**Product**
A free-standing, lockable glass display cabinet for shops, with goods visible from all four sides.

**Who needs it and why**
- Shops selling small valuable goods need to show them at eye level on little floor space.
- Staff open the cabinet many times a day to load it and take goods out.

**Volume**
- 500 a year.

**Size and mass**
- Floor space, with lock and key: 600 x 600 mm at most.
- Height: 2.2 m at most.
- Mass: 75 kg at most, so that two people can place it.

**Display**
- Five levels, each at least 400 x 400 mm. Staff can reset the height of all but the lowest, in steps as fine as they like.
- Lowest goods at least 300 mm above the floor, clear of feet and mops.
- Goods up to 280 mm tall; the top level takes small goods only.
- 10 kg on each level, even if it all stands near one corner.
- Lit from inside, with at least 200 lx on the lowest level when empty.

**Door**
- Opens at least 100 degrees, with a pull of 20 N or less.
- A 50 N push on the free edge of the fully open door does no damage.
- One key locks it against casual theft.

**Safety**
- All glass is safety glass.
- Stays upright at a 10 degree tilt, also with the door open and the top two levels full.

**Place of use**
- Heated shop, dry, on a hard floor up to 10 mm out of level across the cabinet.
- Can stand with its back against a wall.
- Runs from a 120 V wall socket. Every electrical part can be changed with the cabinet standing.

**Open**
- Construction, materials, processes and suppliers.

## Design

**What the brief loads**

Three cases govern. A full shelf weighs 13.2 kg: 10 kg of goods and 3.2 kg of glass. With the goods near one corner, one support carries about 98 + 8 = 106 N. The open door turns a 50 N push into a large force at its stop, because the stop sits close to the pivot. And a tall glass case on a small base has to survive a 10 degree tilt with the door hanging out in front.

**Dividing up two metres**

I take 500 x 500 x 2,000 mm for the case. The key stands 36 mm proud, within the 590 mm square of the plinth's floor. A closed plinth lifts the frame to 310 mm and the deck's top to 330 mm. Glazing down to the floor instead would add about 1.4 kg to each pane and show nothing. Four shelves at 335 mm pitch leave 329 mm between them, or 318 mm at their supports.

**A frame that closes round the glass**

A frameless box of bonded panes looks lighter, but shelf supports would then need holes in the glass or glue, at fixed heights. Slim posts can carry a continuous slot, so I choose an aluminium frame.

A welded frame loses too: panes held in shallow channels on all four edges can't enter a closed frame. So square-sawn 6063-T6 profiles push over the prongs of eight identical zinc corner connectors, with a screw at each end. The posts are 30 x 30 mm and the rails 12 x 36 mm.

The three fixed panes are 4 mm toughened glass, 454 x 1,632 mm, set at least 6 mm into their channels. Rubber seals grip them there, and the panes brace the frame.

**Shelves at any height**

A row of holes every 25 mm would mean over 60 holes in each post, and fixed steps. Instead each post has a T-slot on its inner diagonal face. A square-headed M4 bolt slides in it, and a slotted brass barrel screws onto the bolt and pinches the slot's lips.

At 1 N·m beyond what the bolt's nylon patch takes, the clamp force is about 1 / (0.2 x 0.004) = 1,250 N. Two friction faces at 0.15 hold 375 N against the 106 N needed.

The shelves are 460 mm square and 6 mm thick. With 10 kg at mid-span, a simple beam gives 98 x 460 / 4 / 2,760 = 4 MPa, low for toughened glass. The shelf's clipped corners sit 2 mm from the posts' faces, so it can't slide off its pins.

**A door without a frame**

Door stiles would hide goods on the side customers face. I use one 5 mm toughened pane of 432 x 1,611 mm, 8.7 kg, clamped top and bottom in brass shoes. A 6 mm steel pin in each shoe turns in an acetal bush in the rail.

The pivots sit 14.5 mm from the post. Moving them inboard would ease the stop, but more of the door would swing into the case.

At 122 degrees both shoes lie flat on a hard TPU strip in the hinge post, 13 mm from the pivot axis. The free edge is 421.5 mm away, so 50 N becomes 50 x 421.5 / 13 = 1,620 N, or 810 N per shoe with the push at mid-height. That gives:
- on the strip, 810 / (3.1 x 23) = 11 MPa
- on the bush, 810 / (6 x 5) = 27 MPa
- in the upper pin, where the door's 0.5 mm of end play adds to the lever, 810 x 4 / 21.2 = 153 MPa.

The post's lip is estimated at 105 MPa. All are below yield.

A 15 N magnet holds the door shut against a soft strip. With a lock at the top free corner alone, I estimate that 50 N at the lower one twists the glass 27 mm open. So each free corner has a lock, and their cams turn 12.5 mm behind the upper and lower rails. The two are keyed alike and let go of the key both locked and open, so one key works both. The magnet sits 66 mm further in, clear of the lower cam.

**Keeping it upright**

Feet under the 450 mm plinth could stand 400 mm apart at most. With goods 100 mm forward on the top two shelves the case would then tip at about 9 degrees, even with 10 kg of steel ballast, which would bring it to 77 kg. So the plinth's floor, of 22 mm MDF, reaches out to 590 mm square and carries the feet 540 mm apart, without ballast.

With the shelves as drawn, the worst case is the door fully open, with 10 kg on each of the top two shelves, near a corner and 170 mm to the door's side. Case and goods weigh 90 kg. With tall goods, whose own centres lie about 120 mm above the shelves, I estimate the centre of gravity 1,110 mm up and (90 x 31 + 20 x 170) / 90 = 69 mm off centre. The case then tips at atan((270 - 69) / 1,110) = 10.3 degrees. With all 90 kg on one foot, the floor bends at 883 x 64 / 16,000 = 3.5 MPa at the plinth's corner, low for MDF.

A push of 690 x 0.27 / 1.5 = 124 N at 1.5 m would still tip the empty case. So four bolts hold it to the shop's floor, through 9 mm holes beside the feet that a socket spanner reaches from above. Screw anchors for concrete are to come with the case, of the 6 mm size, as the 8 mm size doesn't pass the holes; another floor needs its own bolts, up to M8. They are turned down only until they touch, as the plinth's floor stands 11 mm clear.

**Light without mains in the case**

A supply inside the plinth would bring 120 V into a metal-framed case and be hard to reach. A plug-in 12 V supply stays at the wall. Its angled plug stands 16 mm out from the plinth's side, inside the 25 mm recess. Thin leads run under the deck and up the hollow of a rear post to a 3 W spotlight. The switch plate unscrews from outside, and the lamp's connector lies on top of the ceiling.

Staff aim the lamp by hand. A head of 24 x 38 mm may reach about 65 °C, 40 K above the shop. The head is therefore 40 x 50 mm, with 2.3 times the surface, and 40 / 2.3 = 17 K brings it to about 42 °C, cool enough to hold.

**Making 500 a year**

- **Extrusion** suits posts and rails. Three sections do it: post, glazing rail and door rail. Channels stay shallow.
- **Die casting** pays for the connectors, at 4,000 a year. It asks for draft, thin cored walls and one parting plane.
- **Routing** makes deck, ceiling and plinth from MDF without tooling. It asks for rebates and round inside corners.
- **Milling and turning** from brass bar make shoes and shelf barrels.
- **Extruded rubber and TPU** cut to length make seals and strips; the door's liners are moulded.
- **Laser cutting** makes the small plates, cam, strike and lock saddle; the last two are then bent.

Glass is bought cut, drilled and notched before toughening. Lock, magnet, lamp, supply, switch, levelling feet and screws are also bought.

**Order of assembly**

1. Glue the plinth. Close the lower rails and connectors round the deck, and screw them to it.
2. Screw the plinth under the deck through its open bottom, then fit the floor with its feet.
3. Stand the first post. Add panes and posts in turn, each held 30 mm high, pushed sideways and let down.
4. Screw the posts, then fit the shelf pins and shelves.
5. Stand the door in its lower bush. Lower the upper frame, with ceiling and lamp, over posts, panes and upper pivot.
6. Screw the top, connect the lamp and fit the switch plate.
7. In the shop, level the feet and bolt the case down.

**Check against the brief**

- Floor space and height: met, 590 x 590 mm with key and plug, and 2,000 mm, or 2,011 mm with the feet run out.
- Mass: met, 70 kg. The limit leaves 4.6 kg, but with the shelves as drawn the tilt leaves only about 2 kg for what the door still needs. Fully open, the door's middle hangs 314 mm to the side, so 2 kg more puts the centre of gravity (90 x 69 + 2 x 314) / 92 = 74 mm off centre, and the case tips at atan((270 - 74) / 1,110) = 10.0 degrees.
- Levels: met, five, the smallest 460 mm square. Four shelves adjust without steps.
- Lowest goods: met, 330 mm.
- Goods height: met, 318 mm or more on the lower four levels. The top one has 207 mm under the lamp.
- 10 kg a level: met by calculation; pin grip to be tested.
- Light: to be tested; I estimate 300 lx.
- Door angle: met, 122 degrees. Pull: 15 N at the magnet, to be tested. Many openings a day: not shown; the wear of the bushes has to be tested.
- 50 N on the open door: missed at the corners, to be tested elsewhere. At mid-height the sums above hold, and the metal starts to yield at 80 to 100 N, but they leave out the connectors' prongs and the glass at the shoes. At the door's top or bottom corner one shoe takes more, at worst all 1,620 N, which puts 210 MPa on the post's lip, past its yield of about 170. That is the price of a pivot so close to the post. The stop must sit at least 26 mm from the pivot axis, so that one shoe takes 50 x 421.5 / 26 = 810 N. It must stand out in front of the post, and its hold there has to be worked out: the pivots can't move inboard, as the door's edge clears the shelves by only 3.5 mm.
- Lock: missed at mid-height; it deters only. The two locks hold the free corners, but 50 N between them bows the glass by 50 x 1,571³ / (48 x 70,000 x 4,500) = 13 mm, and its edge by about 15 mm. Very small goods could come out there. What holds the edge at mid-height, or how much stiffer the glass must be, has to be worked out.
- Safety glass: met, all of it toughened.
- Tilt: not shown. I estimate 10.3 degrees with the door fully open, the goods near a corner and the shelves as drawn. Set 100 mm higher, the top two and their goods lift the centre of gravity by 26 x 100 / 90 = 29 mm, and the case tips at atan(201 / 1,139) = 10.0 degrees. The posts' slots need a stop for the upper shelves, at a height still to be worked out, and the case then needs a tilt test.
- Uneven floor: met, the feet raise a corner by 11 mm.
- Back to the wall: met, if the wall socket is beside the case.
- 120 V supply: met, the plug-in unit takes 120 V and gives 12 W for the 3 W lamp. Electrical access: met for supply, switch, socket, connector and lamp; drawing new leads through the post with the case standing is to be tested.

Four more weak spots remain. There is no wall strap, so the case depends on its floor bolts. The buyer has yet to be asked whether every shop may drill its floor; if not, the case needs another hold. With the case bolted down, I estimate that a 200 N push at 1.5 m pulls with about 200 N on the worst screw between plinth and floor, and that screw's hold is to be tested. The plinth's floor reaches 45 mm out past the frame, where a toe can catch it, so its edge must be bevelled or marked. The lamp's heat is an estimate, to be measured, and the door's edge gaps let dust in.

The model still lacks these, and can't be released without all of them:
- door stop
- hold for the door's edge at mid-height
- stop for the upper shelves
- bevel or marking on the edge of the plinth's floor
- floor anchors, in its list of bought parts

design.py (build123d, millimetres) builds the pieces and their assembly, and ends with product, the parts list, where each made piece names the folder of its shop programs. Part 1 of 2:

FILE: design.py
"""Glass tower showcase: extruded frame on die-cast corners, pivoted glass door, four shelves, lit from above."""
from math import sqrt

from build123d import *

WIDTH, HEIGHT, FRAME_Z = 500, 2000, 310
HALF = WIDTH / 2

# Posts and rails: three extruded sections, each drawn from its outer face inward.
POST, CORNER_R, RAIL_H = 30, 8, 36
RAIL_T, WALL, RAIL_FLOOR, EDGE_R = 12, 1.5, 3, 0.5
CHANNEL_W, CHANNEL_D, DOOR_RAIL_TOP = 8, 10, 5  # glass channel, and the wall that bears a pivot in its place
FLANGE, FLANGE_T, PANEL_SCREW, PANEL_PITCH = 17.5, 2.5, 23.5, 300  # deck and ceiling are screwed to the rails' flanges
POST_FACE = 27  # inner face, along the diagonal
SLOT_W, SLOT_D, SLOT_MOUTH, LIP = 7.5, 3.2, 4.5, 2  # T-slot for an M4 bolt with a 7 mm square head
PORT, PORT_CLEAR = 3.3, 4.6  # for the post's 4.2 tapping screws
RAIL_SCREW, M4, M4_DRILL, M4_CLEAR, M4_HEAD = 22, 4, 3.3, 4.5, 9  # countersunk screws near the rails' ends
M3, M3_DRILL, M3_CLEAR = 3, 2.5, 3.4  # the catch's screws
MID, SPAN = RAIL_T / 2, WIDTH - 2 * POST
SILL, HEAD = FRAME_Z + RAIL_H, HEIGHT - RAIL_H
POST_L = HEAD - SILL
SLOT_BACK = POST_FACE - LIP - SLOT_D
POST_WEB, RAIL_WEB = POST - CHANNEL_D - WALL, RAIL_H - CHANNEL_D - WALL

# Corner connector, with its seams and cap
CAST_WALL, PRONG_L, PRONG_PLAY, BOSS_THREAD = 2.5, 20, 0.2, 9
DRAFT, CORE_DRAFT, CAST_R, WIRE_WAY, WIRE_HOLE, CAP_T = 0.7, 1.5, 1, 5, 3.6, 1
BOSSES, WIRE_HOLES = [(POST + RAIL_SCREW, MID), (MID, POST + RAIL_SCREW)], [(13.6, 5.4), (5.4, 13.6)]

# Glass and its rubber
PANE_T, DOOR_T, SHELF_T = 4, 5, 6
SEAL_FLOOR, SEAL_WALL, SEAL_LIP, SEAL_SQUEEZE, SQUEEZE, PANE_ROOM = 2, 1.2, 1, 0.5, 0.2, 1
PANE_LAP = CHANNEL_D - SEAL_FLOOR - PANE_ROOM
PANE_W, PANE_H = SPAN + 2 * PANE_LAP, POST_L + 2 * PANE_LAP
STOP_LIP, STOP_WALL, BARB = 10, 1.4, (0.6, 2)
BUFFER_WEB, NOSE_FRONT, NOSE_SIDE, NOSE_LAP = 3, 2.5, 2, 4
SHELF, SHELF_Z, SHELF_PITCH, SHELVES, SHELF_ROOM = 460, 670, 335, 4, 2
PIN_D, PIN_L, PIN_THREAD, PIN_DRILL, PIN_SLOT, CHAMFER = 8, 20, 12, 14.5, (1.5, 1.5), 0.5
SLEEVE_D, SLEEVE_L = 11, 15

# Door, pivots, lock and catch
DOOR_GAP, DOOR_PLAY, SWING = 4, 0.5, 122
SHOE_L, SHOE_H, SHOE_R = 45, 23, 3
NOTCH, TOP_NOTCH = 5, 7  # the glass is cut back inside each shoe, further at the top to set the end play
SHOE_FLOOR, SHOE_SLOT, SHOE_FRONT, SHOE_BACK, LINER, LINER_DRAFT, PLATE_T = 6.5, 9.5, 7.5, 11, 1, 3, 1.5
PIVOT_PITCH, GRUB_PITCH, GRUB_Z, PIVOT_D, PIVOT_L, PIVOT_SEAT = 24, 22, 15, 6, 18, 5.98
BUSH_D, BUSH_PRESS, BUSH_BORE, BUSH_L, BUSH_FLANGE_D, BUSH_FLANGE = 8, 0.08, 6.2, 11.5, 11, 1
FITTING_X, SADDLE_W, SADDLE_H, SADDLE_R, LOCK_DROP, BEZEL_D, BEZEL_L = -176, 50, 36, 12, 21, 22, 10
CLIP_T, CLIP_R, PAD_T, SADDLE_GAP, SADDLE_RISE, STRIKE_GAP = 0.8, 1.2, 1.5, 7.5, 1, 6.8
LOCK_D, LOCK_FLATS, LOCK_PLAY, LOCK_HOLE, SPINDLE, NUT_T = 16, 14, 0.4, 18, 7, 2.5  # M16 x 1 cam lock
CAM_L, CAM_W, CAM_T, SPINDLE_L, WASHER_T = 36, 16, 2.5, 2, 0.8  # the cam's screw clears the shelves
CATCH_X, CATCH_PITCH, CATCH_DROP, CATCH_FOOT, CATCH_H = -110, 30, 6.5, 3, 21  # clear of the lower lock's cam
LINER_W, LINER_H = DOOR_T + 2 * LINER, SHOE_H - SHOE_FLOOR
DOOR_W, DOOR_Y = SPAN - 2 * DOOR_GAP, MID - HALF
DOOR_Z = SILL + BUSH_FLANGE + SHOE_FLOOR + LINER - NOTCH
DOOR_H = POST_L - 2 * (DOOR_Z - SILL)
SHOE_X = (DOOR_W - SHOE_L) / 2
PIVOT_X = SHOE_X + PIVOT_PITCH / 2
LOCK_Z = DOOR_Z + DOOR_H + SADDLE_RISE - LOCK_DROP
LOW_LOCK_Z = DOOR_Z - SADDLE_RISE + LOCK_DROP
SADDLE_FACE = SADDLE_GAP / 2 + CLIP_T
CAM_Y = SADDLE_FACE + NUT_T + 0.25

# Deck, ceiling and plinth
PLINTH, SPREAD, SPREAD_R = 450, 590, 15  # the floor reaches out past the walls and carries the feet
BOARD, CEILING_T, PANEL_ROOM = 18, 12, 1
CORNER_REBATE, FLOOR_Z, FLOOR_T = 12, 11, 22  # a spanner reaches the feet under the floor
CLEAT, CLEAT_L, WALL_PITCH, DECK_PITCH, FLOOR_PITCH = 22, 340, 200, 280, 120
PILOT, PILOT_L, PANEL_PILOT_L, WOOD_CLEAR, WOOD_HEAD = 2.5, 14, 9, 4, 7.2  # for 3.5 mm screws
FOOT_PITCH, FOOT_D, FOOT_H, FOOT_STUD, TEE_D, TEE_FLANGE, GROOVE_D = 540, 40, 8, 25, 10, 1.5, 4
BOLT_PITCH, BOLT_CLEAR = 440, 9  # for M8 bolts into the shop's floor
PANEL, INSIDE = WIDTH - 2 * (RAIL_T + PANEL_ROOM), PLINTH - 2 * BOARD
DECK_Z, CEILING_Z = FRAME_Z + FLANGE_T, HEIGHT - FLANGE_T - CEILING_T
PLINTH_H, FLOOR_TOP = FRAME_Z - FLOOR_Z - FLOOR_T, FLOOR_Z + FLOOR_T
SIDE_W = INSIDE + 2 * CORNER_REBATE
CLEAT_X, CLEAT_ZS = (INSIDE - CLEAT) / 2, (FLOOR_TOP + CLEAT / 2, DECK_Z - CLEAT / 2)

# Light, and its switch and 12 V socket in the plinth's right side. No mains enters the case.
SPOT_Y, SPOT_DROP, SPOT_D, SPOT_L = -55, 47, 40, 50
ROSE_D, ROSE_T, ROSE_PITCH = 64, 10, 52  # its screws are reached past the lamp's head
SPLICE, POCKET_W, POCKET_D = (20, 12, 8), 20, 6  # the lamp's connector and its pocket on top of the ceiling
POWER_Y, POWER_Z = 110, 220
SWITCH_PLATE, PLATE_PITCH, WINDOW, INLET_PITCH = (88, 60, 1), (72, 44), (64, 34, 12), 30
ROCKER_HOLE, JACK_HOLE = (19.2, 12.9), 8.2  # for a 21 x 15 snap-in rocker in sheet of 0.75 to 1.25, and an M8 socket
LEAD_SLEEVE_BORE, LEAD_SLEEVE_L, LEAD_SLEEVE_Z = 2.5, 25, 17
WIRE_OUT, WIRE_UP = HALF - POST_FACE / sqrt(2), INSIDE / 2 - 15  # ends of the wire grooves

BASE = (Align.CENTER, Align.CENTER, Align.MIN)
HANG = (Align.CENTER, Align.CENTER, Align.MAX)
STAND = (Align.CENTER, Align.MIN)
DIAGONAL = Plane((0, 0, 0), x_dir=(0, 0, 1), z_dir=(1, 1, 0))
GROOVE = Edge.make_line((WIRE_OUT, WIRE_OUT), (0, SPOT_Y))  # on top, from the rear right post to the lamp
POCKET = Edge.make_line(GROOVE @ 0.15, GROOVE @ 0.3)


def corner_outline():
    """Outside of post, connector and cap."""
    knee = POST_FACE * sqrt(2) - RAIL_T
    with BuildSketch() as s:
        Polygon((0, 0), (POST, 0), (POST, RAIL_T), (knee, RAIL_T), (RAIL_T, knee), (RAIL_T, POST), (0, POST), align=None)
        fillet(s.vertices().sort_by_distance((0, 0))[0], CORNER_R)
    return s.sketch


def clipped_square(near, far, diagonal):
    """Corners of a square whose inner corner is cut off across the diagonal."""
    knee = diagonal * sqrt(2) - far
    return (near, near), (far, near), (far, knee), (knee, far), (near, far)


def post_section():
    with BuildSketch() as hollow:
        Polygon(*clipped_square(WALL, POST_WEB, SLOT_BACK - WALL), align=None)
        fillet(hollow.vertices().sort_by_distance((0, 0))[0], CORNER_R - WALL)
    with BuildSketch() as s:
        add(corner_outline())
        with Locations(Pos(MID, POST), Pos(POST, MID) * Rot(Z=90)):
            Rectangle(CHANNEL_W, 2 * CHANNEL_D, mode=Mode.SUBTRACT)
        fillet([v for v in s.vertices() if max(v.X, v.Y) > POST - WALL], EDGE_R)
        with Locations(Rot(Z=-45) * Pos(0, SLOT_BACK)):
            Rectangle(SLOT_W, SLOT_D, align=STAND, mode=Mode.SUBTRACT)
            Rectangle(SLOT_MOUTH, POST, align=STAND, mode=Mode.SUBTRACT)
        add(hollow.sketch, mode=Mode.SUBTRACT)
        with Locations(Pos(CORNER_R, CORNER_R) * Rot(Z=135)):  # screw port on a web
            Rectangle(2 * WALL - 1, CORNER_R - 1, align=STAND)
            Circle(PORT / 2 + WALL)
            Circle(PORT / 2, mode=Mode.SUBTRACT)
            Rectangle(PORT / 2, PORT + 1, rotation=180, align=STAND, mode=Mode.SUBTRACT)
        fillet([v for v in s.vertices() if min(v.X, v.Y) > WALL + 1 and v.X + v.Y < 2 * CORNER_R - PORT], EDGE_R)
    return s.sketch


def length_of(section, length):
    with BuildPart() as p:
        extrude(section, length)
    return p.part


def make_post():
    return length_of(post_section(), POST_L)


def rail_section(glazed):
    """Hollow for the prongs, a flange for deck or ceiling, and a glass channel or a closed, thick-walled top."""
    with BuildSketch() as s:
        Rectangle(RAIL_T, RAIL_H, align=Align.MIN)
        with Locations((RAIL_T, 0)):
            Rectangle(FLANGE, FLANGE_T, align=Align.MIN)
        with Locations((MID, RAIL_H - CHANNEL_D)):
            if glazed:
                Rectangle(CHANNEL_W, CHANNEL_D, align=STAND, mode=Mode.SUBTRACT)
            else:
                Rectangle(RAIL_T - 2 * RAIL_FLOOR, CHANNEL_D - DOOR_RAIL_TOP, align=STAND, mode=Mode.SUBTRACT)
        fillet(s.vertices(), EDGE_R)
        with Locations((MID, RAIL_FLOOR)):
            Rectangle(RAIL_T - 2 * WALL, RAIL_WEB - RAIL_FLOOR, align=STAND, mode=Mode.SUBTRACT)
    return s.sketch


def make_rail(pivot_x=None):
    with BuildPart() as p:
        with BuildSketch(Plane.YZ):
            add(rail_section(glazed=pivot_x is None))
        extrude(amount=SPAN / 2, both=True)
        with Locations(Pos(0, MID) * Rot(X=180)), GridLocations(SPAN - 2 * RAIL_SCREW, 0, 2, 1):
            CounterSinkHole(M4_CLEAR / 2, M4_HEAD / 2, 2 * RAIL_FLOOR, 90)
        with Locations(Pos(0, PANEL_SCREW) * Rot(X=180)), GridLocations(PANEL_PITCH, 0, 2, 1):
            CounterSinkHole(WOOD_CLEAR / 2, WOOD_HEAD / 2, FLANGE_T, 90)
        if pivot_x:
            with Locations((pivot_x, MID, RAIL_H)):
                Hole(BUSH_D / 2, CHANNEL_D + 2 * WALL)
    return p.part


def make_lower_door_rail():
    with BuildPart() as p:
        add(make_rail(PIVOT_X))
        with Locations(Pos(CATCH_X, RAIL_T, RAIL_H - CATCH_DROP) * Rot(X=-90)), GridLocations(CATCH_PITCH, 0, 2, 1):
            Hole(M3 / 2, MID)
    return p.part


def make_upper_door_rail():
    return make_rail(-PIVOT_X)


def drafted(sketch, z, height, angle):
    """A sketch raised from z, narrowing as it goes; a negative angle widens it."""
    with BuildPart() as p:
        extrude(Pos(Z=z) * sketch, height, dir=(0, 0, 1))
        draft([f for f in p.faces() if abs(f.normal_at().Z) < 0.5], Plane.XY.offset(z), angle)
    return p.part


def connector_casting():
    """A cup shaped like the post, with three ribbed prongs; the die parts under the level prongs."""
    across, far, face = RAIL_T - 2 * (WALL + PRONG_PLAY), POST_WEB - PRONG_PLAY, SLOT_BACK - WALL - PRONG_PLAY
    legs, ledge = (Location(), Rot(Z=90) * Pos(0, -RAIL_T)), RAIL_H - CHANNEL_D - CAST_WALL
    with BuildSketch() as cup:
        offset(corner_outline(), -CAST_WALL, kind=Kind.INTERSECTION)
        fillet([v for v in cup.vertices() if max(v.X, v.Y) > POST - 3 * CAST_WALL], CAST_R)
    with BuildSketch() as middle:
        RectangleRounded(2 * (POST_WEB - 1), 2 * (POST_WEB - 1), 4 * CAST_R)
    with BuildSketch() as level, Locations(legs), Locations((POST, MID)):
        Rectangle(RAIL_SCREW, CAST_WALL, align=(Align.MIN, Align.CENTER))
        Rectangle(4, across)
        with Locations((RAIL_SCREW, 0)):
            RectangleRounded(across, across, 2 * CAST_R)
        fillet([v for v in level.vertices() if abs(min(v.X, v.Y) - MID) < CAST_WALL / 2 + 0.1], CAST_R)
    with BuildSketch() as bores, Locations(BOSSES):
        Circle(M4 / 2 + 0.1)
    with BuildSketch() as slots, Locations(legs), Locations((POST, MID)):  # slots for the panes' corners
        RectangleRounded(2 * CHANNEL_D - 0.5, CHANNEL_W - 0.5, CAST_R)
    with BuildSketch() as upright:
        Polygon(*clipped_square(WALL + PRONG_PLAY, far, face), align=None)
        Polygon(*clipped_square(0, far - CAST_WALL, face - CAST_WALL), align=None, mode=Mode.SUBTRACT)
        fillet(upright.vertices(), CAST_R)
    with BuildPart() as core:  # the hollow stops short of the slots
        Box(2 * POST, 2 * POST, 2 * ledge)
        add(drafted(middle.sketch, ledge, CHANNEL_D, CORE_DRAFT))
        add(drafted(cup.sketch, CAP_T, RAIL_H - CAP_T - CAST_WALL, DRAFT + 0.3), mode=Mode.INTERSECT)
        fillet(core.edges().group_by(Axis.Z)[-1], EDGE_R)
        fillet([e for e in core.edges().filter_by(Plane.XY) if abs(e.center().Z - ledge) < 0.1], EDGE_R)
    with BuildPart() as p:
        extrude(Pos(Z=CAP_T) * corner_outline(), RAIL_FLOOR - CAP_T)
        add(drafted(corner_outline(), RAIL_FLOOR, RAIL_H - RAIL_FLOOR, DRAFT))
        add([drafted(prong, RAIL_FLOOR, RAIL_WEB - RAIL_FLOOR - PRONG_PLAY, DRAFT) for prong in level.faces()])
        add(drafted(upright.sketch, RAIL_H, PRONG_L, DRAFT))
        add(core.part, mode=Mode.SUBTRACT)
        add([drafted(bore, RAIL_FLOOR + BOSS_THREAD, RAIL_H, -CORE_DRAFT) for bore in bores.faces()], mode=Mode.SUBTRACT)
        add([drafted(slot, RAIL_H - CHANNEL_D, CHANNEL_D, -CORE_DRAFT) for slot in slots.faces()], mode=Mode.SUBTRACT)
        with BuildSketch(Plane.XY.offset(RAIL_H)):
            with Locations((CORNER_R, CORNER_R)):
                Circle(PORT_CLEAR / 2)
            with Locations(WIRE_HOLES):  # holes and notch for the lamp's leads
                Circle(WIRE_HOLE / 2)
        extrude(amount=-CAST_WALL, mode=Mode.SUBTRACT)
        with BuildSketch(DIAGONAL.offset(POST_FACE)):
            Trapezoid(WIRE_WAY + 2, WIRE_WAY + CAP_T, 82, rotation=-90, align=STAND)
        extrude(amount=-2 * CAST_WALL, mode=Mode.SUBTRACT)
    return p.part


def make_connector():
    with BuildPart() as p:
        add(connector_casting())
        with Locations((0, 0, RAIL_FLOOR)), Locations(BOSSES):
            Cylinder(M4 / 2, BOSS_THREAD, align=BASE, mode=Mode.SUBTRACT)
    return p.part


def make_corner_cap():
    with BuildPart() as p:
        extrude(corner_outline(), CAP_T)
    return p.part


def seal_section():
    """Only its two leaning lips press on the pane, so that it slides in."""
    wall, tip = CHANNEL_W / 2 - SEAL_WALL, PANE_T / 2 - SEAL_SQUEEZE
    low = CHANNEL_D - (wall - tip)
    with BuildSketch() as s:
        Rectangle(CHANNEL_W, CHANNEL_D, align=STAND)
        fillet(s.vertices().group_by(Axis.Y)[0], EDGE_R)
        with Locations((0, SEAL_FLOOR)):
            Rectangle(2 * wall, CHANNEL_D, align=STAND, mode=Mode.SUBTRACT)
        mirror(Polygon((wall, CHANNEL_D), (tip, low), (tip, low - SEAL_LIP), (wall, CHANNEL_D - SEAL_LIP), align=None), Plane.YZ)
    return s.sketch


def barbed_legs(web):
    """Holds a strip in a front post's spare channel."""
    side = DOOR_T / 2 + STOP_WALL
    with BuildSketch() as s:
        Rectangle(2 * side, CHANNEL_D, align=STAND)
        Rectangle(DOOR_T, CHANNEL_D - web, align=STAND, mode=Mode.SUBTRACT)
        mirror(Polygon((side, 0), (side + BARB[0], BARB[1]), (side, BARB[1]), align=None), Plane.YZ)
    return s.sketch


def strip_section():
    """On the latch side the inner leg runs on as the shut door's stop."""
    with BuildSketch() as s:
        add(barbed_legs(STOP_WALL))
        with Locations((-DOOR_T / 2 - STOP_WALL, 0)):
            Rectangle(STOP_WALL, CHANNEL_D + STOP_LIP, align=Align.MIN)
    return s.sketch


def buffer_section():
    """On the hinge side, in TPU of 65 Shore D: the open door's shoes lie flat on its nose, and its tight web props the channel's outer lip."""
    with BuildSketch() as s:
        with Locations((-MID - NOSE_FRONT, CHANNEL_D - NOSE_LAP)):
            Rectangle(NOSE_FRONT + NOSE_LAP, NOSE_LAP + NOSE_SIDE, align=Align.MIN)
        with Locations((0, CHANNEL_D)):
            Rectangle(RAIL_T, NOSE_LAP, align=(Align.CENTER, Align.MAX), mode=Mode.SUBTRACT)
            Rectangle(CHANNEL_W + SQUEEZE, BUFFER_WEB, align=(Align.CENTER, Align.MAX))
        with Locations(Pos(0, CHANNEL_D + SPAN / 2 - PIVOT_X) * Rot(Z=SWING - 90) * Pos(0, -SHOE_FRONT)):
            Rectangle(2 * SHOE_L, SHOE_FRONT, align=STAND, mode=Mode.SUBTRACT)
        add(barbed_legs(BUFFER_WEB))
    return s.sketch


def make_post_seal():
    return length_of(seal_section(), POST_L)


def make_rail_seal():
    return length_of(seal_section(), SPAN)


def make_stop_strip():
    return length_of(strip_section(), POST_L)


def make_buffer_strip():
    return length_of(buffer_section(), POST_L)


def liner_block():
    with BuildPart() as p:
        with BuildSketch(Plane.XZ), Locations((0, LINER_H / 2)):
            Trapezoid(SHOE_L, LINER_H, 90 - LINER_DRAFT, rotation=180)
        extrude(amount=LINER_W / 2, both=True)
        fillet(p.edges().filter_by(Axis.X).group_by(Axis.Z)[0], CLIP_R)
    return p.part


def make_liner():
    with BuildPart() as p:
        add(liner_block())
        with Locations((0, 0, LINER)):
            Box(SHOE_L, DOOR_T - 2 * SQUEEZE, LINER_H, align=BASE, mode=Mode.SUBTRACT)
    return p.part


def make_pane():
    with BuildPart() as p:
        Box(PANE_W, PANE_T, PANE_H, align=BASE)
    return p.part


def make_door():
    with BuildPart() as p:
        with BuildSketch(Plane.XZ):
            Rectangle(DOOR_W, DOOR_H, align=STAND)
            with Locations((DOOR_W / 2, NOTCH - TOP_NOTCH), (DOOR_W / 2, DOOR_H)):
                SlotOverall(2 * (SHOE_L + TOP_NOTCH), 2 * TOP_NOTCH, mode=Mode.SUBTRACT)
            with Locations((FITTING_X, LOCK_Z - DOOR_Z), (FITTING_X, LOW_LOCK_Z - DOOR_Z)):
                Circle(LOCK_HOLE / 2, mode=Mode.SUBTRACT)
        extrude(amount=DOOR_T / 2, both=True)
    return p.part


def panel_outline(width, room):
    """A square whose corners clear the posts."""
    with BuildSketch() as s:
        Rectangle(width, width)
        chamfer(s.vertices(), (POST_FACE + room) * sqrt(2) - (WIDTH - width))
    return s.sketch


def make_shelf():
    return length_of(panel_outline(SHELF, SHELF_ROOM), SHELF_T)

def make_pin_barrel():
    with BuildPart() as p:
        Cylinder(PIN_D / 2, PIN_L, align=BASE)
        chamfer(p.edges().sort_by(Axis.Z)[-1], CHAMFER)
        Cylinder(M4 / 2, PIN_THREAD, align=BASE, mode=Mode.SUBTRACT)
        Cylinder(M4_DRILL / 2, PIN_DRILL, align=BASE, mode=Mode.SUBTRACT)
        with Locations((0, 0, PIN_L)):
            Box(PIN_D, *PIN_SLOT, align=HANG, mode=Mode.SUBTRACT)
    return p.part


def ring(outside, bore, length):
    with BuildPart() as p:
        Cylinder(outside / 2, length, align=BASE)
        Hole(bore / 2)
    return p.part


def make_pin_sleeve():
    return ring(SLEEVE_D, PIN_D - 2 * SQUEEZE, SLEEVE_L)


def make_lead_sleeve():
    """Slid along a threaded lamp lead into the connector, it keeps the lead off edges and screw."""
    return ring(WIRE_HOLE + 2 * SQUEEZE, LEAD_SLEEVE_BORE, LEAD_SLEEVE_L)


def make_lock_sleeve():
    """Keeps the lock's thread off the glass, and the pads on the hole."""
    return ring(LOCK_HOLE, LOCK_D, SADDLE_GAP - 2 * SQUEEZE)


def make_shoe():
    """Two pin seats, so that one shoe serves at top and bottom."""
    with BuildPart() as p:
        with BuildSketch(), Locations((0, -SHOE_FRONT)):
            RectangleRounded(SHOE_L, SHOE_FRONT + SHOE_BACK, SHOE_R, align=STAND)
        extrude(amount=SHOE_H)
        with Locations((0, (SHOE_SLOT - LINER_W) / 2, SHOE_FLOOR)):
            Box(SHOE_L, SHOE_SLOT, SHOE_H, align=BASE, mode=Mode.SUBTRACT)
        with GridLocations(PIVOT_PITCH, 0, 2, 1):
            Hole(PIVOT_SEAT / 2)
        with Locations(Pos(0, SHOE_BACK, GRUB_Z) * Rot(X=-90)), GridLocations(GRUB_PITCH, 0, 2, 1):
            Hole(M4 / 2, SHOE_BACK)
    return p.part


def make_pressure_plate():
    with BuildPart() as p:
        with BuildSketch():
            RectangleRounded(SHOE_L - 1, LINER_H - 0.5, 1)
        extrude(amount=PLATE_T)
    return p.part

def make_bush():
    with BuildPart() as p:
        Cylinder((BUSH_D + BUSH_PRESS) / 2, BUSH_L, align=HANG)  # knurled
        chamfer(p.edges().sort_by(Axis.Z)[0], CHAMFER)
        Cylinder(BUSH_FLANGE_D / 2, BUSH_FLANGE, align=BASE)
        Hole(BUSH_BORE / 2)
        chamfer(p.faces().sort_by(Axis.Z)[-1].inner_wires()[0].edges(), CHAMFER)
    return p.part


def clip(width, gap, leg):
    """Sheet bent to a U, with its inner floor on z = 0."""
    with BuildPart() as p:
        with BuildSketch(Plane.YZ) as s:
            with Locations((0, -CLIP_T)):
                Rectangle(gap + 2 * CLIP_T, leg + CLIP_T, align=STAND)
            Rectangle(gap, leg, align=STAND, mode=Mode.SUBTRACT)
            outer, inner, _ = s.vertices().group_by(Axis.Y)
            fillet(outer, CLIP_R + CLIP_T)
            fillet(s.vertices().filter_by(lambda v: abs(v.Y) < 1e-6), CLIP_R)
        extrude(amount=width / 2, both=True)
    return p.part


def make_strike():
    return clip(SHOE_L, STRIKE_GAP, LINER_H)


def double_d(play=0):
    with BuildSketch() as s:
        Circle((LOCK_D + play) / 2)
        Rectangle(LOCK_FLATS + play, 2 * LOCK_D, mode=Mode.INTERSECT)
    return s.sketch


def make_lock_saddle():
    with BuildPart() as p:
        add(clip(SADDLE_W, SADDLE_GAP, SADDLE_H))
        fillet(p.edges().filter_by(Axis.Y).group_by(Axis.Z)[-1], SADDLE_R)
        with BuildSketch(Plane.XZ), Locations((0, LOCK_DROP)):
            add(double_d(LOCK_PLAY))
        extrude(amount=SADDLE_FACE, both=True, mode=Mode.SUBTRACT)
    return p.part


def make_lock_pad():
    with BuildPart() as p:
        with BuildSketch():
            RectangleRounded(SADDLE_W - 2, 2 * (SADDLE_H - LOCK_DROP), SADDLE_R - 1)
            Circle(LOCK_HOLE / 2, mode=Mode.SUBTRACT)
        extrude(amount=PAD_T)
    return p.part


def make_edge_pad():
    """Lies between a saddle's floor and the door's top or bottom edge."""
    with BuildPart() as p:
        with BuildSketch():
            RectangleRounded(SADDLE_W - 2, DOOR_T, 1)
        extrude(amount=SADDLE_RISE)
    return p.part


def make_cam():
    with BuildPart() as p:
        with BuildSketch():
            with Locations(((CAM_L - CAM_W / 2) / 2, 0)):
                RectangleRounded(CAM_L + CAM_W / 2, CAM_W, 5)
            Rectangle(SPINDLE + LOCK_PLAY, SPINDLE + LOCK_PLAY, mode=Mode.SUBTRACT)
        extrude(amount=CAM_T)
    return p.part


def grid(dx, dy, x=0, y=0):
    """The corners of a rectangle, or the ends of a line."""
    return sorted({(x + i * dx / 2, y + j * dy / 2) for i in (-1, 1) for j in (-1, 1)})


PANEL_PILOTS = grid(PANEL_PITCH, WIDTH - 2 * PANEL_SCREW) + grid(WIDTH - 2 * PANEL_SCREW, PANEL_PITCH)


def make_deck():
    with BuildPart() as p:
        extrude(panel_outline(PANEL, PANEL_ROOM), BOARD)
        with Locations(grid(2 * CLEAT_X, DECK_PITCH) + PANEL_PILOTS):
            Cylinder(PILOT / 2, PILOT_L, align=BASE, mode=Mode.SUBTRACT)
        with BuildSketch():
            SlotArc(Edge.make_line((WIRE_OUT, WIRE_OUT), (WIRE_UP, WIRE_UP)), WIRE_WAY)
        extrude(amount=GROOVE_D, mode=Mode.SUBTRACT)
    return p.part


def make_ceiling():
    with BuildPart() as p:
        extrude(panel_outline(PANEL, PANEL_ROOM), CEILING_T)
        with Locations((0, 0, CEILING_T)), Locations(PANEL_PILOTS):
            Hole(PILOT / 2, PANEL_PILOT_L)
        with Locations((0, SPOT_Y, CEILING_T)):
            Hole(WIRE_WAY / 2)
            with Locations(grid(ROSE_PITCH, 0)):
                Hole(PILOT / 2)
        with BuildSketch(Plane.XY.offset(CEILING_T)):
            SlotArc(GROOVE, WIRE_WAY)
        extrude(amount=-GROOVE_D, mode=Mode.SUBTRACT)
        with BuildSketch(Plane.XY.offset(CEILING_T)):
            SlotArc(POCKET, POCKET_W)
        extrude(amount=-POCKET_D, mode=Mode.SUBTRACT)
    return p.part


# Plinth boards lie with the inside up; y is the height above the floor.
SIDE_PILOTS = [(x, z) for z in CLEAT_ZS for x, _ in grid(WALL_PITCH, 0)]
PLATE_PILOTS = grid(*PLATE_PITCH, -POWER_Y, POWER_Z)


def plinth_board(width, pilots=()):
    with BuildPart() as p:
        with BuildSketch(), Locations((0, FLOOR_TOP)):
            Rectangle(width, PLINTH_H, align=STAND)
        extrude(amount=BOARD)
        if width == PLINTH:
            with BuildSketch(Plane.XY.offset(BOARD)), GridLocations(PLINTH - BOARD, 0, 2, 1):
                Rectangle(BOARD, FRAME_Z, align=STAND)
            extrude(amount=-CORNER_REBATE, mode=Mode.SUBTRACT)
        for x, y in pilots:
            with Locations((x, y, BOARD)):
                Hole(PILOT / 2, PILOT_L)
    return p.part


def make_plinth_front():
    """The back is the same board."""
    return plinth_board(PLINTH)


def make_plinth_side():
    return plinth_board(SIDE_W, SIDE_PILOTS)


def make_switch_side():
    with BuildPart() as p:
        add(make_plinth_side())
        with BuildSketch():
            with Locations((-POWER_Y, POWER_Z)):
                RectangleRounded(*WINDOW)
            with Locations(PLATE_PILOTS):
                Circle(PILOT / 2)
        extrude(amount=BOARD, mode=Mode.SUBTRACT)
    return p.part


def make_plinth_floor():
    """Lies with its underside up."""
    with BuildPart() as p:
        Box(SPREAD, SPREAD, FLOOR_T, align=HANG)
        fillet(p.edges().filter_by(Axis.Z), SPREAD_R)
        with Locations(grid(FOOT_PITCH, FOOT_PITCH)):
            Hole(TEE_D / 2)
        with Locations(grid(FOOT_PITCH, BOLT_PITCH)):
            Hole(BOLT_CLEAR / 2)
        with Locations(grid(2 * CLEAT_X, FLOOR_PITCH)):
            CounterSinkHole(WOOD_CLEAR / 2, WOOD_HEAD / 2, FLOOR_T, 90)
    return p.part


def make_cleat():
    """Screwed to a side; the upper ones take the deck's screws, the lower ones the floor's."""
    with BuildPart() as p:
        Box(CLEAT, CLEAT_L, CLEAT)
        for face, pitch in ((Rot(Y=-90), WALL_PITCH), (Rot(Y=180), DECK_PITCH)):
            with Locations(face * Pos(Z=CLEAT / 2)), Locations(grid(0, pitch)):
                CounterSinkHole(WOOD_CLEAR / 2, WOOD_HEAD / 2, CLEAT, 90)
        with Locations(grid(0, FLOOR_PITCH)):
            Hole(PILOT / 2)
    return p.part


def make_switch_plate():
    with BuildPart() as p:
        with BuildSketch():
            RectangleRounded(*SWITCH_PLATE[:2], 4)
            with Locations(grid(*PLATE_PITCH)):
                Circle(WOOD_CLEAR / 2, mode=Mode.SUBTRACT)
            with Locations((INLET_PITCH / 2, 0)):
                Rectangle(*ROCKER_HOLE, mode=Mode.SUBTRACT)
            with Locations((-INLET_PITCH / 2, 0)):
                Circle(JACK_HOLE / 2, mode=Mode.SUBTRACT)
        extrude(amount=SWITCH_PLATE[2])
    return p.part


# Bought parts, with plain threads and one kind of recess for all screws
def turned(*outline):
    """A solid from (diameter, z) points, from one end of the axis to the other."""
    with BuildPart() as p:
        with BuildSketch(Plane.XZ):
            Polygon((0, outline[0][1]), *[(d / 2, z) for d, z in outline], (0, outline[-1][1]), align=None)
        revolve(axis=Axis.Z)
    return p.part


def socket_screw(key, *outline):
    with BuildPart() as p:
        add(turned(*outline))
        with BuildSketch(Plane.XY.offset(outline[0][1])):
            RegularPolygon(key / 2, 6, major_radius=False)
        extrude(amount=-0.7 * key, mode=Mode.SUBTRACT)
    return p.part


def nut(bore, flats, height):
    with BuildPart() as p:
        with BuildSketch():
            RegularPolygon(flats / 2, 6, major_radius=False)
            Circle(bore / 2, mode=Mode.SUBTRACT)
        extrude(amount=height)
    return p.part


def countersunk_m4(length):
    return socket_screw(2.5, (8.96, 0), (4, -2.48), (4, -length))


def make_rail_screw():
    return countersunk_m4(12)



def make_catch_screw():
    return socket_screw(2, (3.5, 2.4), (5.6, 1.1), (5.6, 0), (3, 0), (3, -8))


def make_post_screw():
    return socket_screw(2.5, (5.2, 3.5), (8, 2), (8, 0), (4.2, 0), (4.2, -15.6), (0.8, -19))


def make_wood_screw(length=35):
    return socket_screw(2, (7, 0), (3.5, -1.75), (3.5, 4 - length), (0.3, -length))


def make_panel_screw():
    return make_wood_screw(12)


def make_pan_screw():
    return socket_screw(2, (4.5, 2.9), (6.6, 1.7), (6.6, 0), (3.5, 0), (3.5, -10), (0.7, -13))


def make_set_screw():
    return socket_screw(2, (4, 0), (4, -6))


def make_cam_screw():
    return socket_screw(2.5, (5, 3.1), (8, 1.4), (8, 0), (4, 0), (4, -6))


def make_cam_washer():
    return ring(9, 4.3, WASHER_T)


def make_pivot_pin():
    return turned((PIVOT_D - 1, 0), (PIVOT_D, 0.5), (PIVOT_D, PIVOT_L - 0.5), (PIVOT_D - 1, PIVOT_L))


def make_lock_nut():
    return nut(LOCK_D, 19, NUT_T)


def make_socket_nut():
    return nut(8, 13, 4)


def make_leveller():
    with BuildPart() as p:
        add(nut(8, 13, FOOT_H))
        add(turned((FOOT_D, 0), (FOOT_D, 3), (8, 3), (8, FOOT_H + FOOT_STUD)))
    return p.part


def make_pin_bolt():
    with BuildPart() as p:
        Box(7, 7, 2.8, align=BASE)
        Cylinder(M4 / 2, 12, align=HANG)
    return p.part


def make_lock_body():
    with BuildPart() as p:
        add(turned((BEZEL_D - 3, -SADDLE_FACE - BEZEL_L), (BEZEL_D, -SADDLE_FACE - BEZEL_L + 1.5), (BEZEL_D, -SADDLE_FACE)))
        extrude(Pos(Z=-SADDLE_FACE) * double_d(), 2 * SADDLE_FACE + NUT_T)
        Hole(6)
    return p.part


def make_lock_plug():
    with BuildPart() as p:
        add(turned((11.9, -SADDLE_FACE - BEZEL_L), (11.9, CAM_Y)))
        with Locations((0, 0, CAM_Y + SPINDLE_L)):
            Box(SPINDLE, SPINDLE, SPINDLE_L, align=HANG)
            Hole(M4 / 2, 6.5)
        with Locations((0, 0, -SADDLE_FACE - BEZEL_L)):
            Box(2.1, 6.1, 16, align=BASE, mode=Mode.SUBTRACT)
    return p.part


def make_key():
    with BuildPart() as p:
        with BuildSketch(Plane.YZ):
            with Locations((0, 4)):
                Rectangle(6, 24)
            with Locations((0, -16)):
                Circle(11)
            with Locations((0, -22)):
                Circle(2, mode=Mode.SUBTRACT)
        extrude(amount=1, both=True)
    return p.part


def make_magnetic_catch():
    """Foot on the rail's inner face, two pole plates toward the strike."""
    with BuildPart() as p:
        with BuildSketch():
            RectangleRounded(SHOE_L, 12, 3)
            with Locations(grid(CATCH_PITCH, 0)):
                Circle(M3_CLEAR / 2, mode=Mode.SUBTRACT)
        extrude(amount=CATCH_FOOT)
        with Locations((0, 8 - CATCH_H)):
            Box(SHOE_L - 6, 16, 12, align=BASE)
        with Locations(grid(0, 7, 0, -15)):
            Box(24, 1.5, MID - STRIKE_GAP / 2 - CLIP_T, align=HANG)
    return p.part


def make_tee_nut():
    with BuildPart() as p:
        add(turned((22, -TEE_FLANGE), (22, 0), (TEE_D + 0.1, 0), (TEE_D + 0.1, 11)))
        Hole(4)
    return p.part


def make_spot_stem():
    with BuildPart() as p:
        add(turned((ROSE_D, 0), (ROSE_D, -FLANGE_T), (22, -FLANGE_T), (18, -ROSE_T), (7, -ROSE_T), (7, 10 - SPOT_DROP),
                   (4, 8 - SPOT_DROP), (4, -SPOT_DROP)))
        with Locations(Pos(Z=-FLANGE_T) * Rot(X=180)), Locations(grid(ROSE_PITCH, 0)):
            CounterSinkHole(WOOD_CLEAR / 2, WOOD_HEAD / 2, FLANGE_T, 90)
        with Locations((0, 0, -SPOT_DROP)):
            Sphere(5)
    return p.part


def make_spot_lamp():
    with BuildPart() as p:
        add(turned((12, 2.5), (SPOT_D, -14), (SPOT_D, -SPOT_L), (SPOT_D - 4, -SPOT_L), (SPOT_D - 4, 2 - SPOT_L)))
        Sphere(5.05, mode=Mode.SUBTRACT)
    return p.part


def make_lamp_connector():
    with BuildPart() as p:
        Box(*SPLICE, align=BASE)
    return p.part


def make_led_driver():
    """Sealed, and plugged straight into the wall."""
    with BuildPart() as p:
        Box(64, 40, 28, align=BASE)
        fillet(p.edges(), 3)
        for y, width in ((-6.35, 6.3), (6.35, 7.9)):  # NEMA 1-15P blades, the wide one neutral
            with Locations((-40, y, 14)):
                Box(16, 1.5, width)
    return p.part


def make_rocker_switch():
    with BuildPart() as p:
        Box(21, 15, 2, align=BASE)
        Box(19, 12.7, 11, align=HANG)
        with Locations(grid(7, 0)):
            Box(0.8, 4.8, 17, align=HANG)
        with BuildSketch(Plane.XZ):
            Polygon((-8, 2), (8, 2), (8, 5), (-8, 3), align=None)
        extrude(amount=5, both=True)
    return p.part


def make_power_socket():
    with BuildPart() as p:
        add(turned((10, 2), (10, 0), (8, 0), (8, -8), (6.5, -8), (6.5, -13)))
        with Locations((0, 0, 2)):
            Hole(5.5 / 2, 10)
    return p.part


def make_power_plug():
    """Angled, so that it and its lead stay within the plinth's recess."""
    with BuildPart() as p:
        add(turned((5.5, -9.5), (5.5, 0), (10, 0), (10, 13)))
        with Locations(Pos(Z=8) * Rot(X=-90)):
            Cone(4.5, 3, 22, align=BASE)
    return p.part


if __name__ == "__main__":
    turns = [Rot(Z=90 * i) for i in range(4)]  # front, right, back, left
    sides = [turn * Pos(0, -HALF) for turn in turns]
    corners = [turn * Pos(-HALF, -HALF) for turn in turns]
    lower, upper, over = Pos(Z=FRAME_Z), Pos(Z=HEIGHT) * Rot(Y=180), Rot(X=180)
    rails = [side * level for level in (lower, upper) for side in sides]
    knots = [corner * level for level in (lower, upper * Rot(Z=90)) for corner in corners]
    channels = [Pos(s * (SPAN / 2 + CHANNEL_D), MID, SILL) * Rot(Z=90 * s) for s in (-1, 1)]
    levels = [SHELF_Z + i * SHELF_PITCH for i in range(SHELVES)]
    pins = [corner * Pos(Z=z - SLEEVE_D / 2) * DIAGONAL.offset(POST_FACE).location for z in levels for corner in corners]
    shoes = [Pos(SHOE_X, DOOR_Y, SILL + BUSH_FLANGE), Pos(SHOE_X, DOOR_Y, HEAD - BUSH_FLANGE - DOOR_PLAY) * Rot(Y=180)]
    inward = Rot(X=-90)
    strike = Pos(CATCH_X, DOOR_Y, DOOR_Z - LINER)
    locks = [Pos(FITTING_X, DOOR_Y, z) * inward for z in (LOCK_Z, LOW_LOCK_Z)]
    lock, low_lock = locks
    saddles = [Pos(FITTING_X, DOOR_Y, LOCK_Z + LOCK_DROP) * over, Pos(FITTING_X, DOOR_Y, LOW_LOCK_Z - LOCK_DROP)]
    catch = Pos(CATCH_X, RAIL_T - HALF, SILL - CATCH_DROP) * inward
    walls = [turn * Rot(Z=180) * Pos(0, PLINTH / 2) * Rot(X=90) for turn in turns]
    cleats = [turn * Pos(CLEAT_X, 0, z) for z in CLEAT_ZS for turn in turns[::2]]
    feet = [Pos(x, y) for x, y in grid(FOOT_PITCH, FOOT_PITCH)]
    spot = Pos(0, SPOT_Y, CEILING_Z)
    splice = Plane(POCKET @ 0.5 + (0, 0, CEILING_Z + CEILING_T - POCKET_D), x_dir=POCKET % 0.5).location
    plate = walls[1] * Pos(-POWER_Y, POWER_Z) * over
    rocker, socket = (plate * Pos(s * INLET_PITCH / 2, 0, SWITCH_PLATE[2]) for s in (1, -1))
    plug, driver = socket * Pos(Z=2), Pos(100, SPREAD / 2 + 40)

    post, connector, cap, shelf, pane = make_post(), make_connector(), make_corner_cap(), make_shelf(), make_pane()
    rail, post_seal, rail_seal, panel_screw = make_rail(), make_post_seal(), make_rail_seal(), make_panel_screw()
    bolt, barrel, sleeve, cleat, liner = make_pin_bolt(), make_pin_barrel(), make_pin_sleeve(), make_cleat(), make_liner()
    rail_screw, post_screw, wood_screw, pan_screw = make_rail_screw(), make_post_screw(), make_wood_screw(), make_pan_screw()

    assembly = Compound(children=[
        *[corners[i] * Pos(Z=SILL) * post for i in (0, 2, 3)],  # Post
        corners[1] * Pos(Z=SILL) * post,  # Hinge post-1
        *[at * connector for at in knots],  # Connector
        *[at * cap for at in knots],  # Corner cap
        rails[0] * make_lower_door_rail(),  # Lower door rail-1
        *[at * rail for at in rails[1:4]],  # Lower rail
        rails[4] * make_upper_door_rail(),  # Upper door rail-1
        *[at * rail for at in rails[5:]],  # Upper rail
        *[at * Pos(x, MID) * over * rail_screw for at in rails for x, _ in grid(SPAN - 2 * RAIL_SCREW, 0)],  # Rail screw
        *[at * Pos(CORNER_R, CORNER_R, RAIL_H - CAST_WALL) * over * post_screw for at in knots],  # Post screw
        Pos(Z=DECK_Z) * make_deck(),  # Deck-1
        Pos(Z=CEILING_Z) * make_ceiling(),  # Ceiling-1
        *[at * Pos(x, PANEL_SCREW) * over * panel_screw for at in rails for x, _ in grid(PANEL_PITCH, 0)],  # Panel screw
        *[at * channel * post_seal for at in sides[1:] for channel in channels],  # Post seal
        *[at * Pos(-SPAN / 2, MID, RAIL_H - CHANNEL_D) * Plane.YZ.location * rail_seal for at in rails[1:4] + rails[5:]],  # Rail seal
        *[at * Pos(0, MID, SILL - CHANNEL_D + SEAL_FLOOR) * pane for at in sides[1:]],  # Pane
        sides[0] * channels[0] * make_stop_strip(),  # Stop strip-1
        sides[0] * channels[1] * make_buffer_strip(),  # Buffer strip-1
        *[at * Pos(Z=-LIP) * over * bolt for at in pins],  # Pin bolt
        *[at * barrel for at in pins],  # Pin barrel
        *[at * Pos(Z=PIN_L - SLEEVE_L - 1) * sleeve for at in pins],  # Pin sleeve
        *[Pos(Z=z) * shelf for z in levels],  # Shelf
        *[Pos(PIVOT_X, DOOR_Y, z) * way * make_bush() for z, way in ((SILL, Rot()), (HEAD, over))],  # Bush
        Pos(0, DOOR_Y, DOOR_Z) * make_door(),  # Door-1
        *[at * make_shoe() for at in shoes],  # Shoe
        *[at * Pos(s * PIVOT_PITCH / 2, 0, SHOE_FLOOR - PIVOT_L) * make_pivot_pin() for at, s in zip(shoes, (1, -1))],  # Pivot pin
        *[at * Pos(Z=SHOE_FLOOR) * liner for at in shoes],  # Liner
        strike * liner,  # Liner-3
        *[at * Pos(0, LINER_W / 2, SHOE_FLOOR + LINER_H / 2) * inward * make_pressure_plate() for at in shoes],  # Pressure plate

        *[at * Pos(x, SHOE_BACK, GRUB_Z) * inward * make_set_screw() for at in shoes for x, _ in grid(GRUB_PITCH, 0)],  # Set screw, thread lock
        strike * make_strike(),  # Strike-1
        catch * make_magnetic_catch(),  # Magnetic catch-1
        *[at * make_lock_saddle() for at in saddles],  # Lock saddle
        *[at * way * Pos(Z=-SADDLE_GAP / 2) * make_lock_pad() for at in locks for way in (Rot(), over)],  # Lock pad
        *[at * Pos(Z=SQUEEZE - SADDLE_GAP / 2) * make_lock_sleeve() for at in locks],  # Lock sleeve
        *[Pos(FITTING_X, DOOR_Y, z) * make_edge_pad() for z in (DOOR_Z + DOOR_H, DOOR_Z - SADDLE_RISE)],  # Edge pad
        *[at * make_lock_body() for at in locks],  # Lock body
        *[at * make_lock_plug() for at in locks],  # Lock plug
        *[at * Pos(Z=SADDLE_FACE) * make_lock_nut() for at in locks],  # Lock nut
        *[at * Pos(Z=CAM_Y) * make_cam() for at in locks],  # Cam
        *[at * Pos(Z=CAM_Y + CAM_T) * make_cam_washer() for at in locks],  # Cam washer
        *[at * Pos(Z=CAM_Y + CAM_T + WASHER_T) * make_cam_screw() for at in locks],  # Cam screw, thread lock
        lock * Pos(Z=-SADDLE_FACE - BEZEL_L) * make_key(),  # Key-1
        walls[0] * make_plinth_front(),  # Plinth front-1
        walls[2] * make_plinth_front(),  # Plinth back-1
        walls[3] * make_plinth_side(),  # Plinth side-1
        walls[1] * make_switch_side(),  # Switch side-1
        Pos(Z=FLOOR_Z) * over * make_plinth_floor(),  # Plinth floor-1

        *[at * cleat for at in cleats],  # Cleat

        *[at * Pos(-CLEAT / 2, y) * Rot(Y=-90) * wood_screw for at in cleats for _, y in grid(0, WALL_PITCH)],  # Wood screw
        *[Pos(x, y, DECK_Z - CLEAT) * over * wood_screw for x, y in grid(2 * CLEAT_X, DECK_PITCH)],  # Wood screw
        *[Pos(x, y, FLOOR_Z) * over * wood_screw for x, y in grid(2 * CLEAT_X, FLOOR_PITCH)],  # Wood screw
        *[at * Pos(Z=FLOOR_Z) * make_tee_nut() for at in feet],  # Tee nut
        *[at * make_leveller() for at in feet],  # Leveller
        spot * make_spot_stem(),  # Spot stem-1
        spot * Pos(Z=-SPOT_DROP) * make_spot_lamp(),  # Spot lamp-1
        *[spot * Pos(x, y, -FLANGE_T) * over * panel_screw for x, y in grid(ROSE_PITCH, 0)],  # Panel screw
        *[at * Pos(x, y, LEAD_SLEEVE_Z) * make_lead_sleeve() for at in knots[2::4] for x, y in WIRE_HOLES],  # Lead sleeve
        splice * make_lamp_connector(),  # Lamp connector-1
        driver * make_led_driver(),  # LED driver-1
        plate * make_switch_plate(),  # Switch plate-1
        rocker * make_rocker_switch(),  # Rocker switch-1
        socket * make_power_socket(),  # Power socket-1
        socket * Pos(Z=-SWITCH_PLATE[2]) * over * make_socket_nut(),  # Socket nut-1
        plug * make_power_plug(),  # Power plug-1
        *[catch * Pos(x, y, CATCH_FOOT) * make_catch_screw() for x, y in grid(CATCH_PITCH, 0)],  # Catch screw, nylon patch
        *[plate * Pos(x, y, SWITCH_PLATE[2]) * pan_screw for x, y in grid(*PLATE_PITCH)],  # Pan screw
    ])

    def made(name, material, finish, shape=None, **more):
        return {name: {"folder": (shape or name).lower().replace(" ", "_"), "material": material, "finish": finish, **more}}

    def unit(name, material, finish, grams, thread=None):
        """A bought unit; thread: male or not, diameter, pitch, and the z of its ends."""
        piece = {"bought": name, "material": material, "finish": finish, "grams": round(grams)}
        if thread:
            male, d, pitch, start, end = thread
            piece["threads"] = [{"male": male, "d": d, "pitch": pitch, "from": [0, 0, start], "to": [0, 0, end]}]
        return piece

    def glass(w, h, t, work="edges polished"):
        return unit(f"glass {w:g} x {h:g} x {t}, {work}, then toughened", "glass", "clear", w * h * t / 400)

    def copies(name, first, last):
        return [f"{name}-{i}" for i in range(first, last + 1)]

    def put(names, way, travel=60):
        return {"put": names if isinstance(names, list) else [names], "from": list(way), "travel": travel}

    def cable(d, finish, *route):
        return {"d": d, "finish": finish, "through": [["case", list(at), list(way)] for at, way in route]}

    UP, DOWN, LEFT, RIGHT, FRONT, BACK = (0, 0, 1), (0, 0, -1), (-1, 0, 0), (1, 0, 0), (0, -1, 0), (0, 1, 0)

    def frame(level, panel, n, front_extras):
        """Rails and connectors closed round a board and screwed to it; n: 0 below, 1 above."""
        c, r = copies("Connector", 4 * n + 1, 4 * n + 4), copies(f"{level} rail", 1, 3)
        outward, inside = ((DOWN, UP), (UP, DOWN))[n]
        return [{"group": f"{level} back", "steps": [{"put": [r[1]]}, put(c[2], RIGHT), put(c[3], LEFT)]},
                {"group": f"{level} front", "steps": [{"put": [f"{level} door rail-1"]}, put(f"Bush-{n + 1}", inside), put(c[0], LEFT), put(c[1], RIGHT), *front_extras]},
                {"put": [panel]}, put(f"@{level} back", BACK), put([r[0], r[2]], FRONT, WIDTH), put(f"@{level} front", FRONT),
                *[put(copies(name, 8 * n + 1, 8 * n + 8), outward) for name in ("Rail screw", "Panel screw")],
                put(copies("Rail seal", 3 * n + 1, 3 * n + 3), inside)]

    def sealed_post(name, *strips):
        return {"group": name, "steps": [{"put": [name]}, *[put(strip, way) for strip, way in strips]]}

    def set_in(name, way):
        """Held just above the prongs, pushed sideways onto the piece before it, and let down."""
        return {"put": [name], "path": [[0, 0, PRONG_L + CHANNEL_D], [60 * c for c in way]]}

    def cleat_steps(n):
        """n: 0 below, 1 above."""
        return [put(names, way) for i, way in ((2 * n + 1, LEFT), (2 * n + 2, RIGHT)) for names in (f"Cleat-{i}", copies("Wood screw", 2 * i - 1, 2 * i))]

    def shelf_range(n):
        """Down to the catch or the shelf below, up to the pins above or the lamp."""
        below = levels[n - 1] + SHELF_T + SLEEVE_D if n else SILL - CATCH_DROP + CATCH_H
        above = levels[n + 1] - SLEEVE_D if n + 1 < SHELVES else CEILING_Z - SPOT_DROP - SPOT_L
        return [below - levels[n], above - SHELF_T - levels[n]]

    def shelf_steps(n):
        fit = [put(f"{name}-{i + 1}", pins[i].z_axis.direction) for name in ("Pin barrel", "Pin sleeve") for i in range(4 * n, 4 * n + 4)]
        return [put(copies("Pin bolt", 4 * n + 1, 4 * n + 4), UP, POST_L), *fit, put(f"Shelf-{n + 1}", UP, POST_L)]

    def lamp_leads(finish, s, start, hole):
        """One pole: from the switch plate, under the deck and up the rear right post to the connector, and from there to the lamp; s: to one side."""
        x, y, low, high = HALF - hole[0], HALF - hole[1], DECK_Z + GROOVE_D / 2, HEIGHT - FLANGE_T - GROOVE_D / 2
        out, home = (1, 1, 0), GROOVE % 0.5
        near, far = [(splice * Pos(end, 4 * s, SPLICE[2] / 2)).position for end, _ in grid(SPLICE[0], 0)]
        return [cable(1.5, finish, (start, LEFT), ((WIRE_UP - 20, WIRE_UP - 20 - 2 * s, POWER_Z + 30), UP), ((WIRE_UP + s, WIRE_UP - s, DECK_Z - 10), UP),
                      ((WIRE_UP + 10 + s, WIRE_UP + 10 - s, low), out), ((WIRE_OUT + s, WIRE_OUT - s, low), out),
                      *[((x, y, z), UP) for z in (FRAME_Z + LEAD_SLEEVE_Z, SILL + PRONG_L, HEAD - PRONG_L, HEIGHT - LEAD_SLEEVE_Z)],
                      ((WIRE_OUT + s, WIRE_OUT - s, high), home), (POCKET @ 0 + (s, -s, high), home), (near, home)),
                cable(1.5, finish, (far, home), (POCKET @ 1 + (s, -s, high), home), ((4 + s, SPOT_Y + 5 - s, high), home),
                      *[((s, SPOT_Y - s, z), DOWN) for z in (high - 3, CEILING_Z)])]

    blades = [(rocker * Pos(x, 0, -17)).position for x, _ in grid(7, 0)]
    lugs = [(socket * Pos(x, 0, -13)).position for x, _ in grid(4, 0)]
    tail = (plug * Pos(0, 22, 8)).position
    ALUMINIUM, BLACK, RUBBER = "aluminium 6063-T6", "black paint", "black rubber"  # on posts, rails and connectors the paint is powder coat
    SET_SCREW, CAM_SCREW, CATCH_SCREW = "Set screw, thread lock", "Cam screw, thread lock", "Catch screw, nylon patch"
    LOCK = "cam lock M16 x 1, quarter turn set left or right, keyed alike, key free at both ends"
    SPOT = "LED spotlight 12 V 3 W, 270 lm, 25 degrees, head 40 x 50, on a swivel stem, with 400 mm leads"

    product = {
        "name": "Glass tower showcase",
        "yearly": 500,
        "pieces": {
            **made("Post", ALUMINIUM, BLACK), **made("Hinge post", ALUMINIUM, BLACK, "Post"),
            **made("Connector", "zinc", BLACK), **made("Corner cap", "ABS", "black plastic"),
            **made("Lower rail", ALUMINIUM, BLACK, "Rail"), **made("Lower door rail", ALUMINIUM, BLACK),
            **made("Upper rail", ALUMINIUM, BLACK, "Rail"), **made("Upper door rail", ALUMINIUM, BLACK),
            **made("Post seal", "rubber EPDM", RUBBER), **made("Rail seal", "rubber EPDM", RUBBER), **made("Liner", "rubber EPDM", RUBBER),
            **made("Stop strip", "TPU", RUBBER), **made("Buffer strip", "TPU", RUBBER),
            **made("Pin barrel", "brass C360", "nickel"), **made("Pin sleeve", "silicone", "clear"), **made("Lead sleeve", "silicone", RUBBER),
            **made("Shoe", "brass C360", "chrome"), **made("Pressure plate", "stainless steel 304", "stainless steel"),
            **made("Bush", "acetal (POM)", "black plastic"), **made("Strike", "steel C45", BLACK, flexible=True),
            **made("Lock saddle", "stainless steel 304", "stainless steel"), **made("Lock pad", "rubber EPDM", RUBBER),
            **made("Lock sleeve", "silicone", RUBBER), **made("Edge pad", "rubber EPDM", RUBBER),
            **made("Cam", "structural steel S355", "zinc steel"), **made("Deck", "MDF", "white paint"), **made("Ceiling", "MDF", "white paint"),
            **made("Plinth front", "MDF", BLACK), **made("Plinth back", "MDF", BLACK, "Plinth front"),
            **made("Plinth side", "MDF", BLACK), **made("Switch side", "MDF", BLACK),
            **made("Plinth floor", "MDF", BLACK), **made("Cleat", "pine", "pine"), **made("Switch plate", "steel DC01", BLACK),
            "Pane": glass(PANE_W, PANE_H, PANE_T), "Shelf": glass(SHELF, SHELF, SHELF_T, "corners clipped, edges polished"),
            "Door": glass(DOOR_W, DOOR_H, DOOR_T, "drilled, notched, edges polished"),
            "Rail screw": {"bought": "ISO10642 M4x12", "finish": "blackened steel"},
            "Post screw": {"bought": "TAPPING 4.2x19"},
            "Pin bolt": unit("square-head slot bolt M4 x 12, head 7 x 7, nylon patch", "steel", "zinc steel", 2, (True, M4, 0.7, 0, -12)),
            "Pivot pin": {"bought": "ISO2338 6x18"}, SET_SCREW: {"bought": "ISO4026 M4x6"},
            "Cam washer": {"bought": "ISO7089 M4"}, CAM_SCREW: {"bought": "ISO7045 M4x6"}, CATCH_SCREW: {"bought": "ISO7045 M3x8"},
            "Wood screw": {"bought": "WOOD 3.5x35"}, "Panel screw": {"bought": "WOOD 3.5x12", "finish": "blackened steel"},
            "Pan screw": {"bought": "TAPPING 3.5x13", "finish": "blackened steel"},
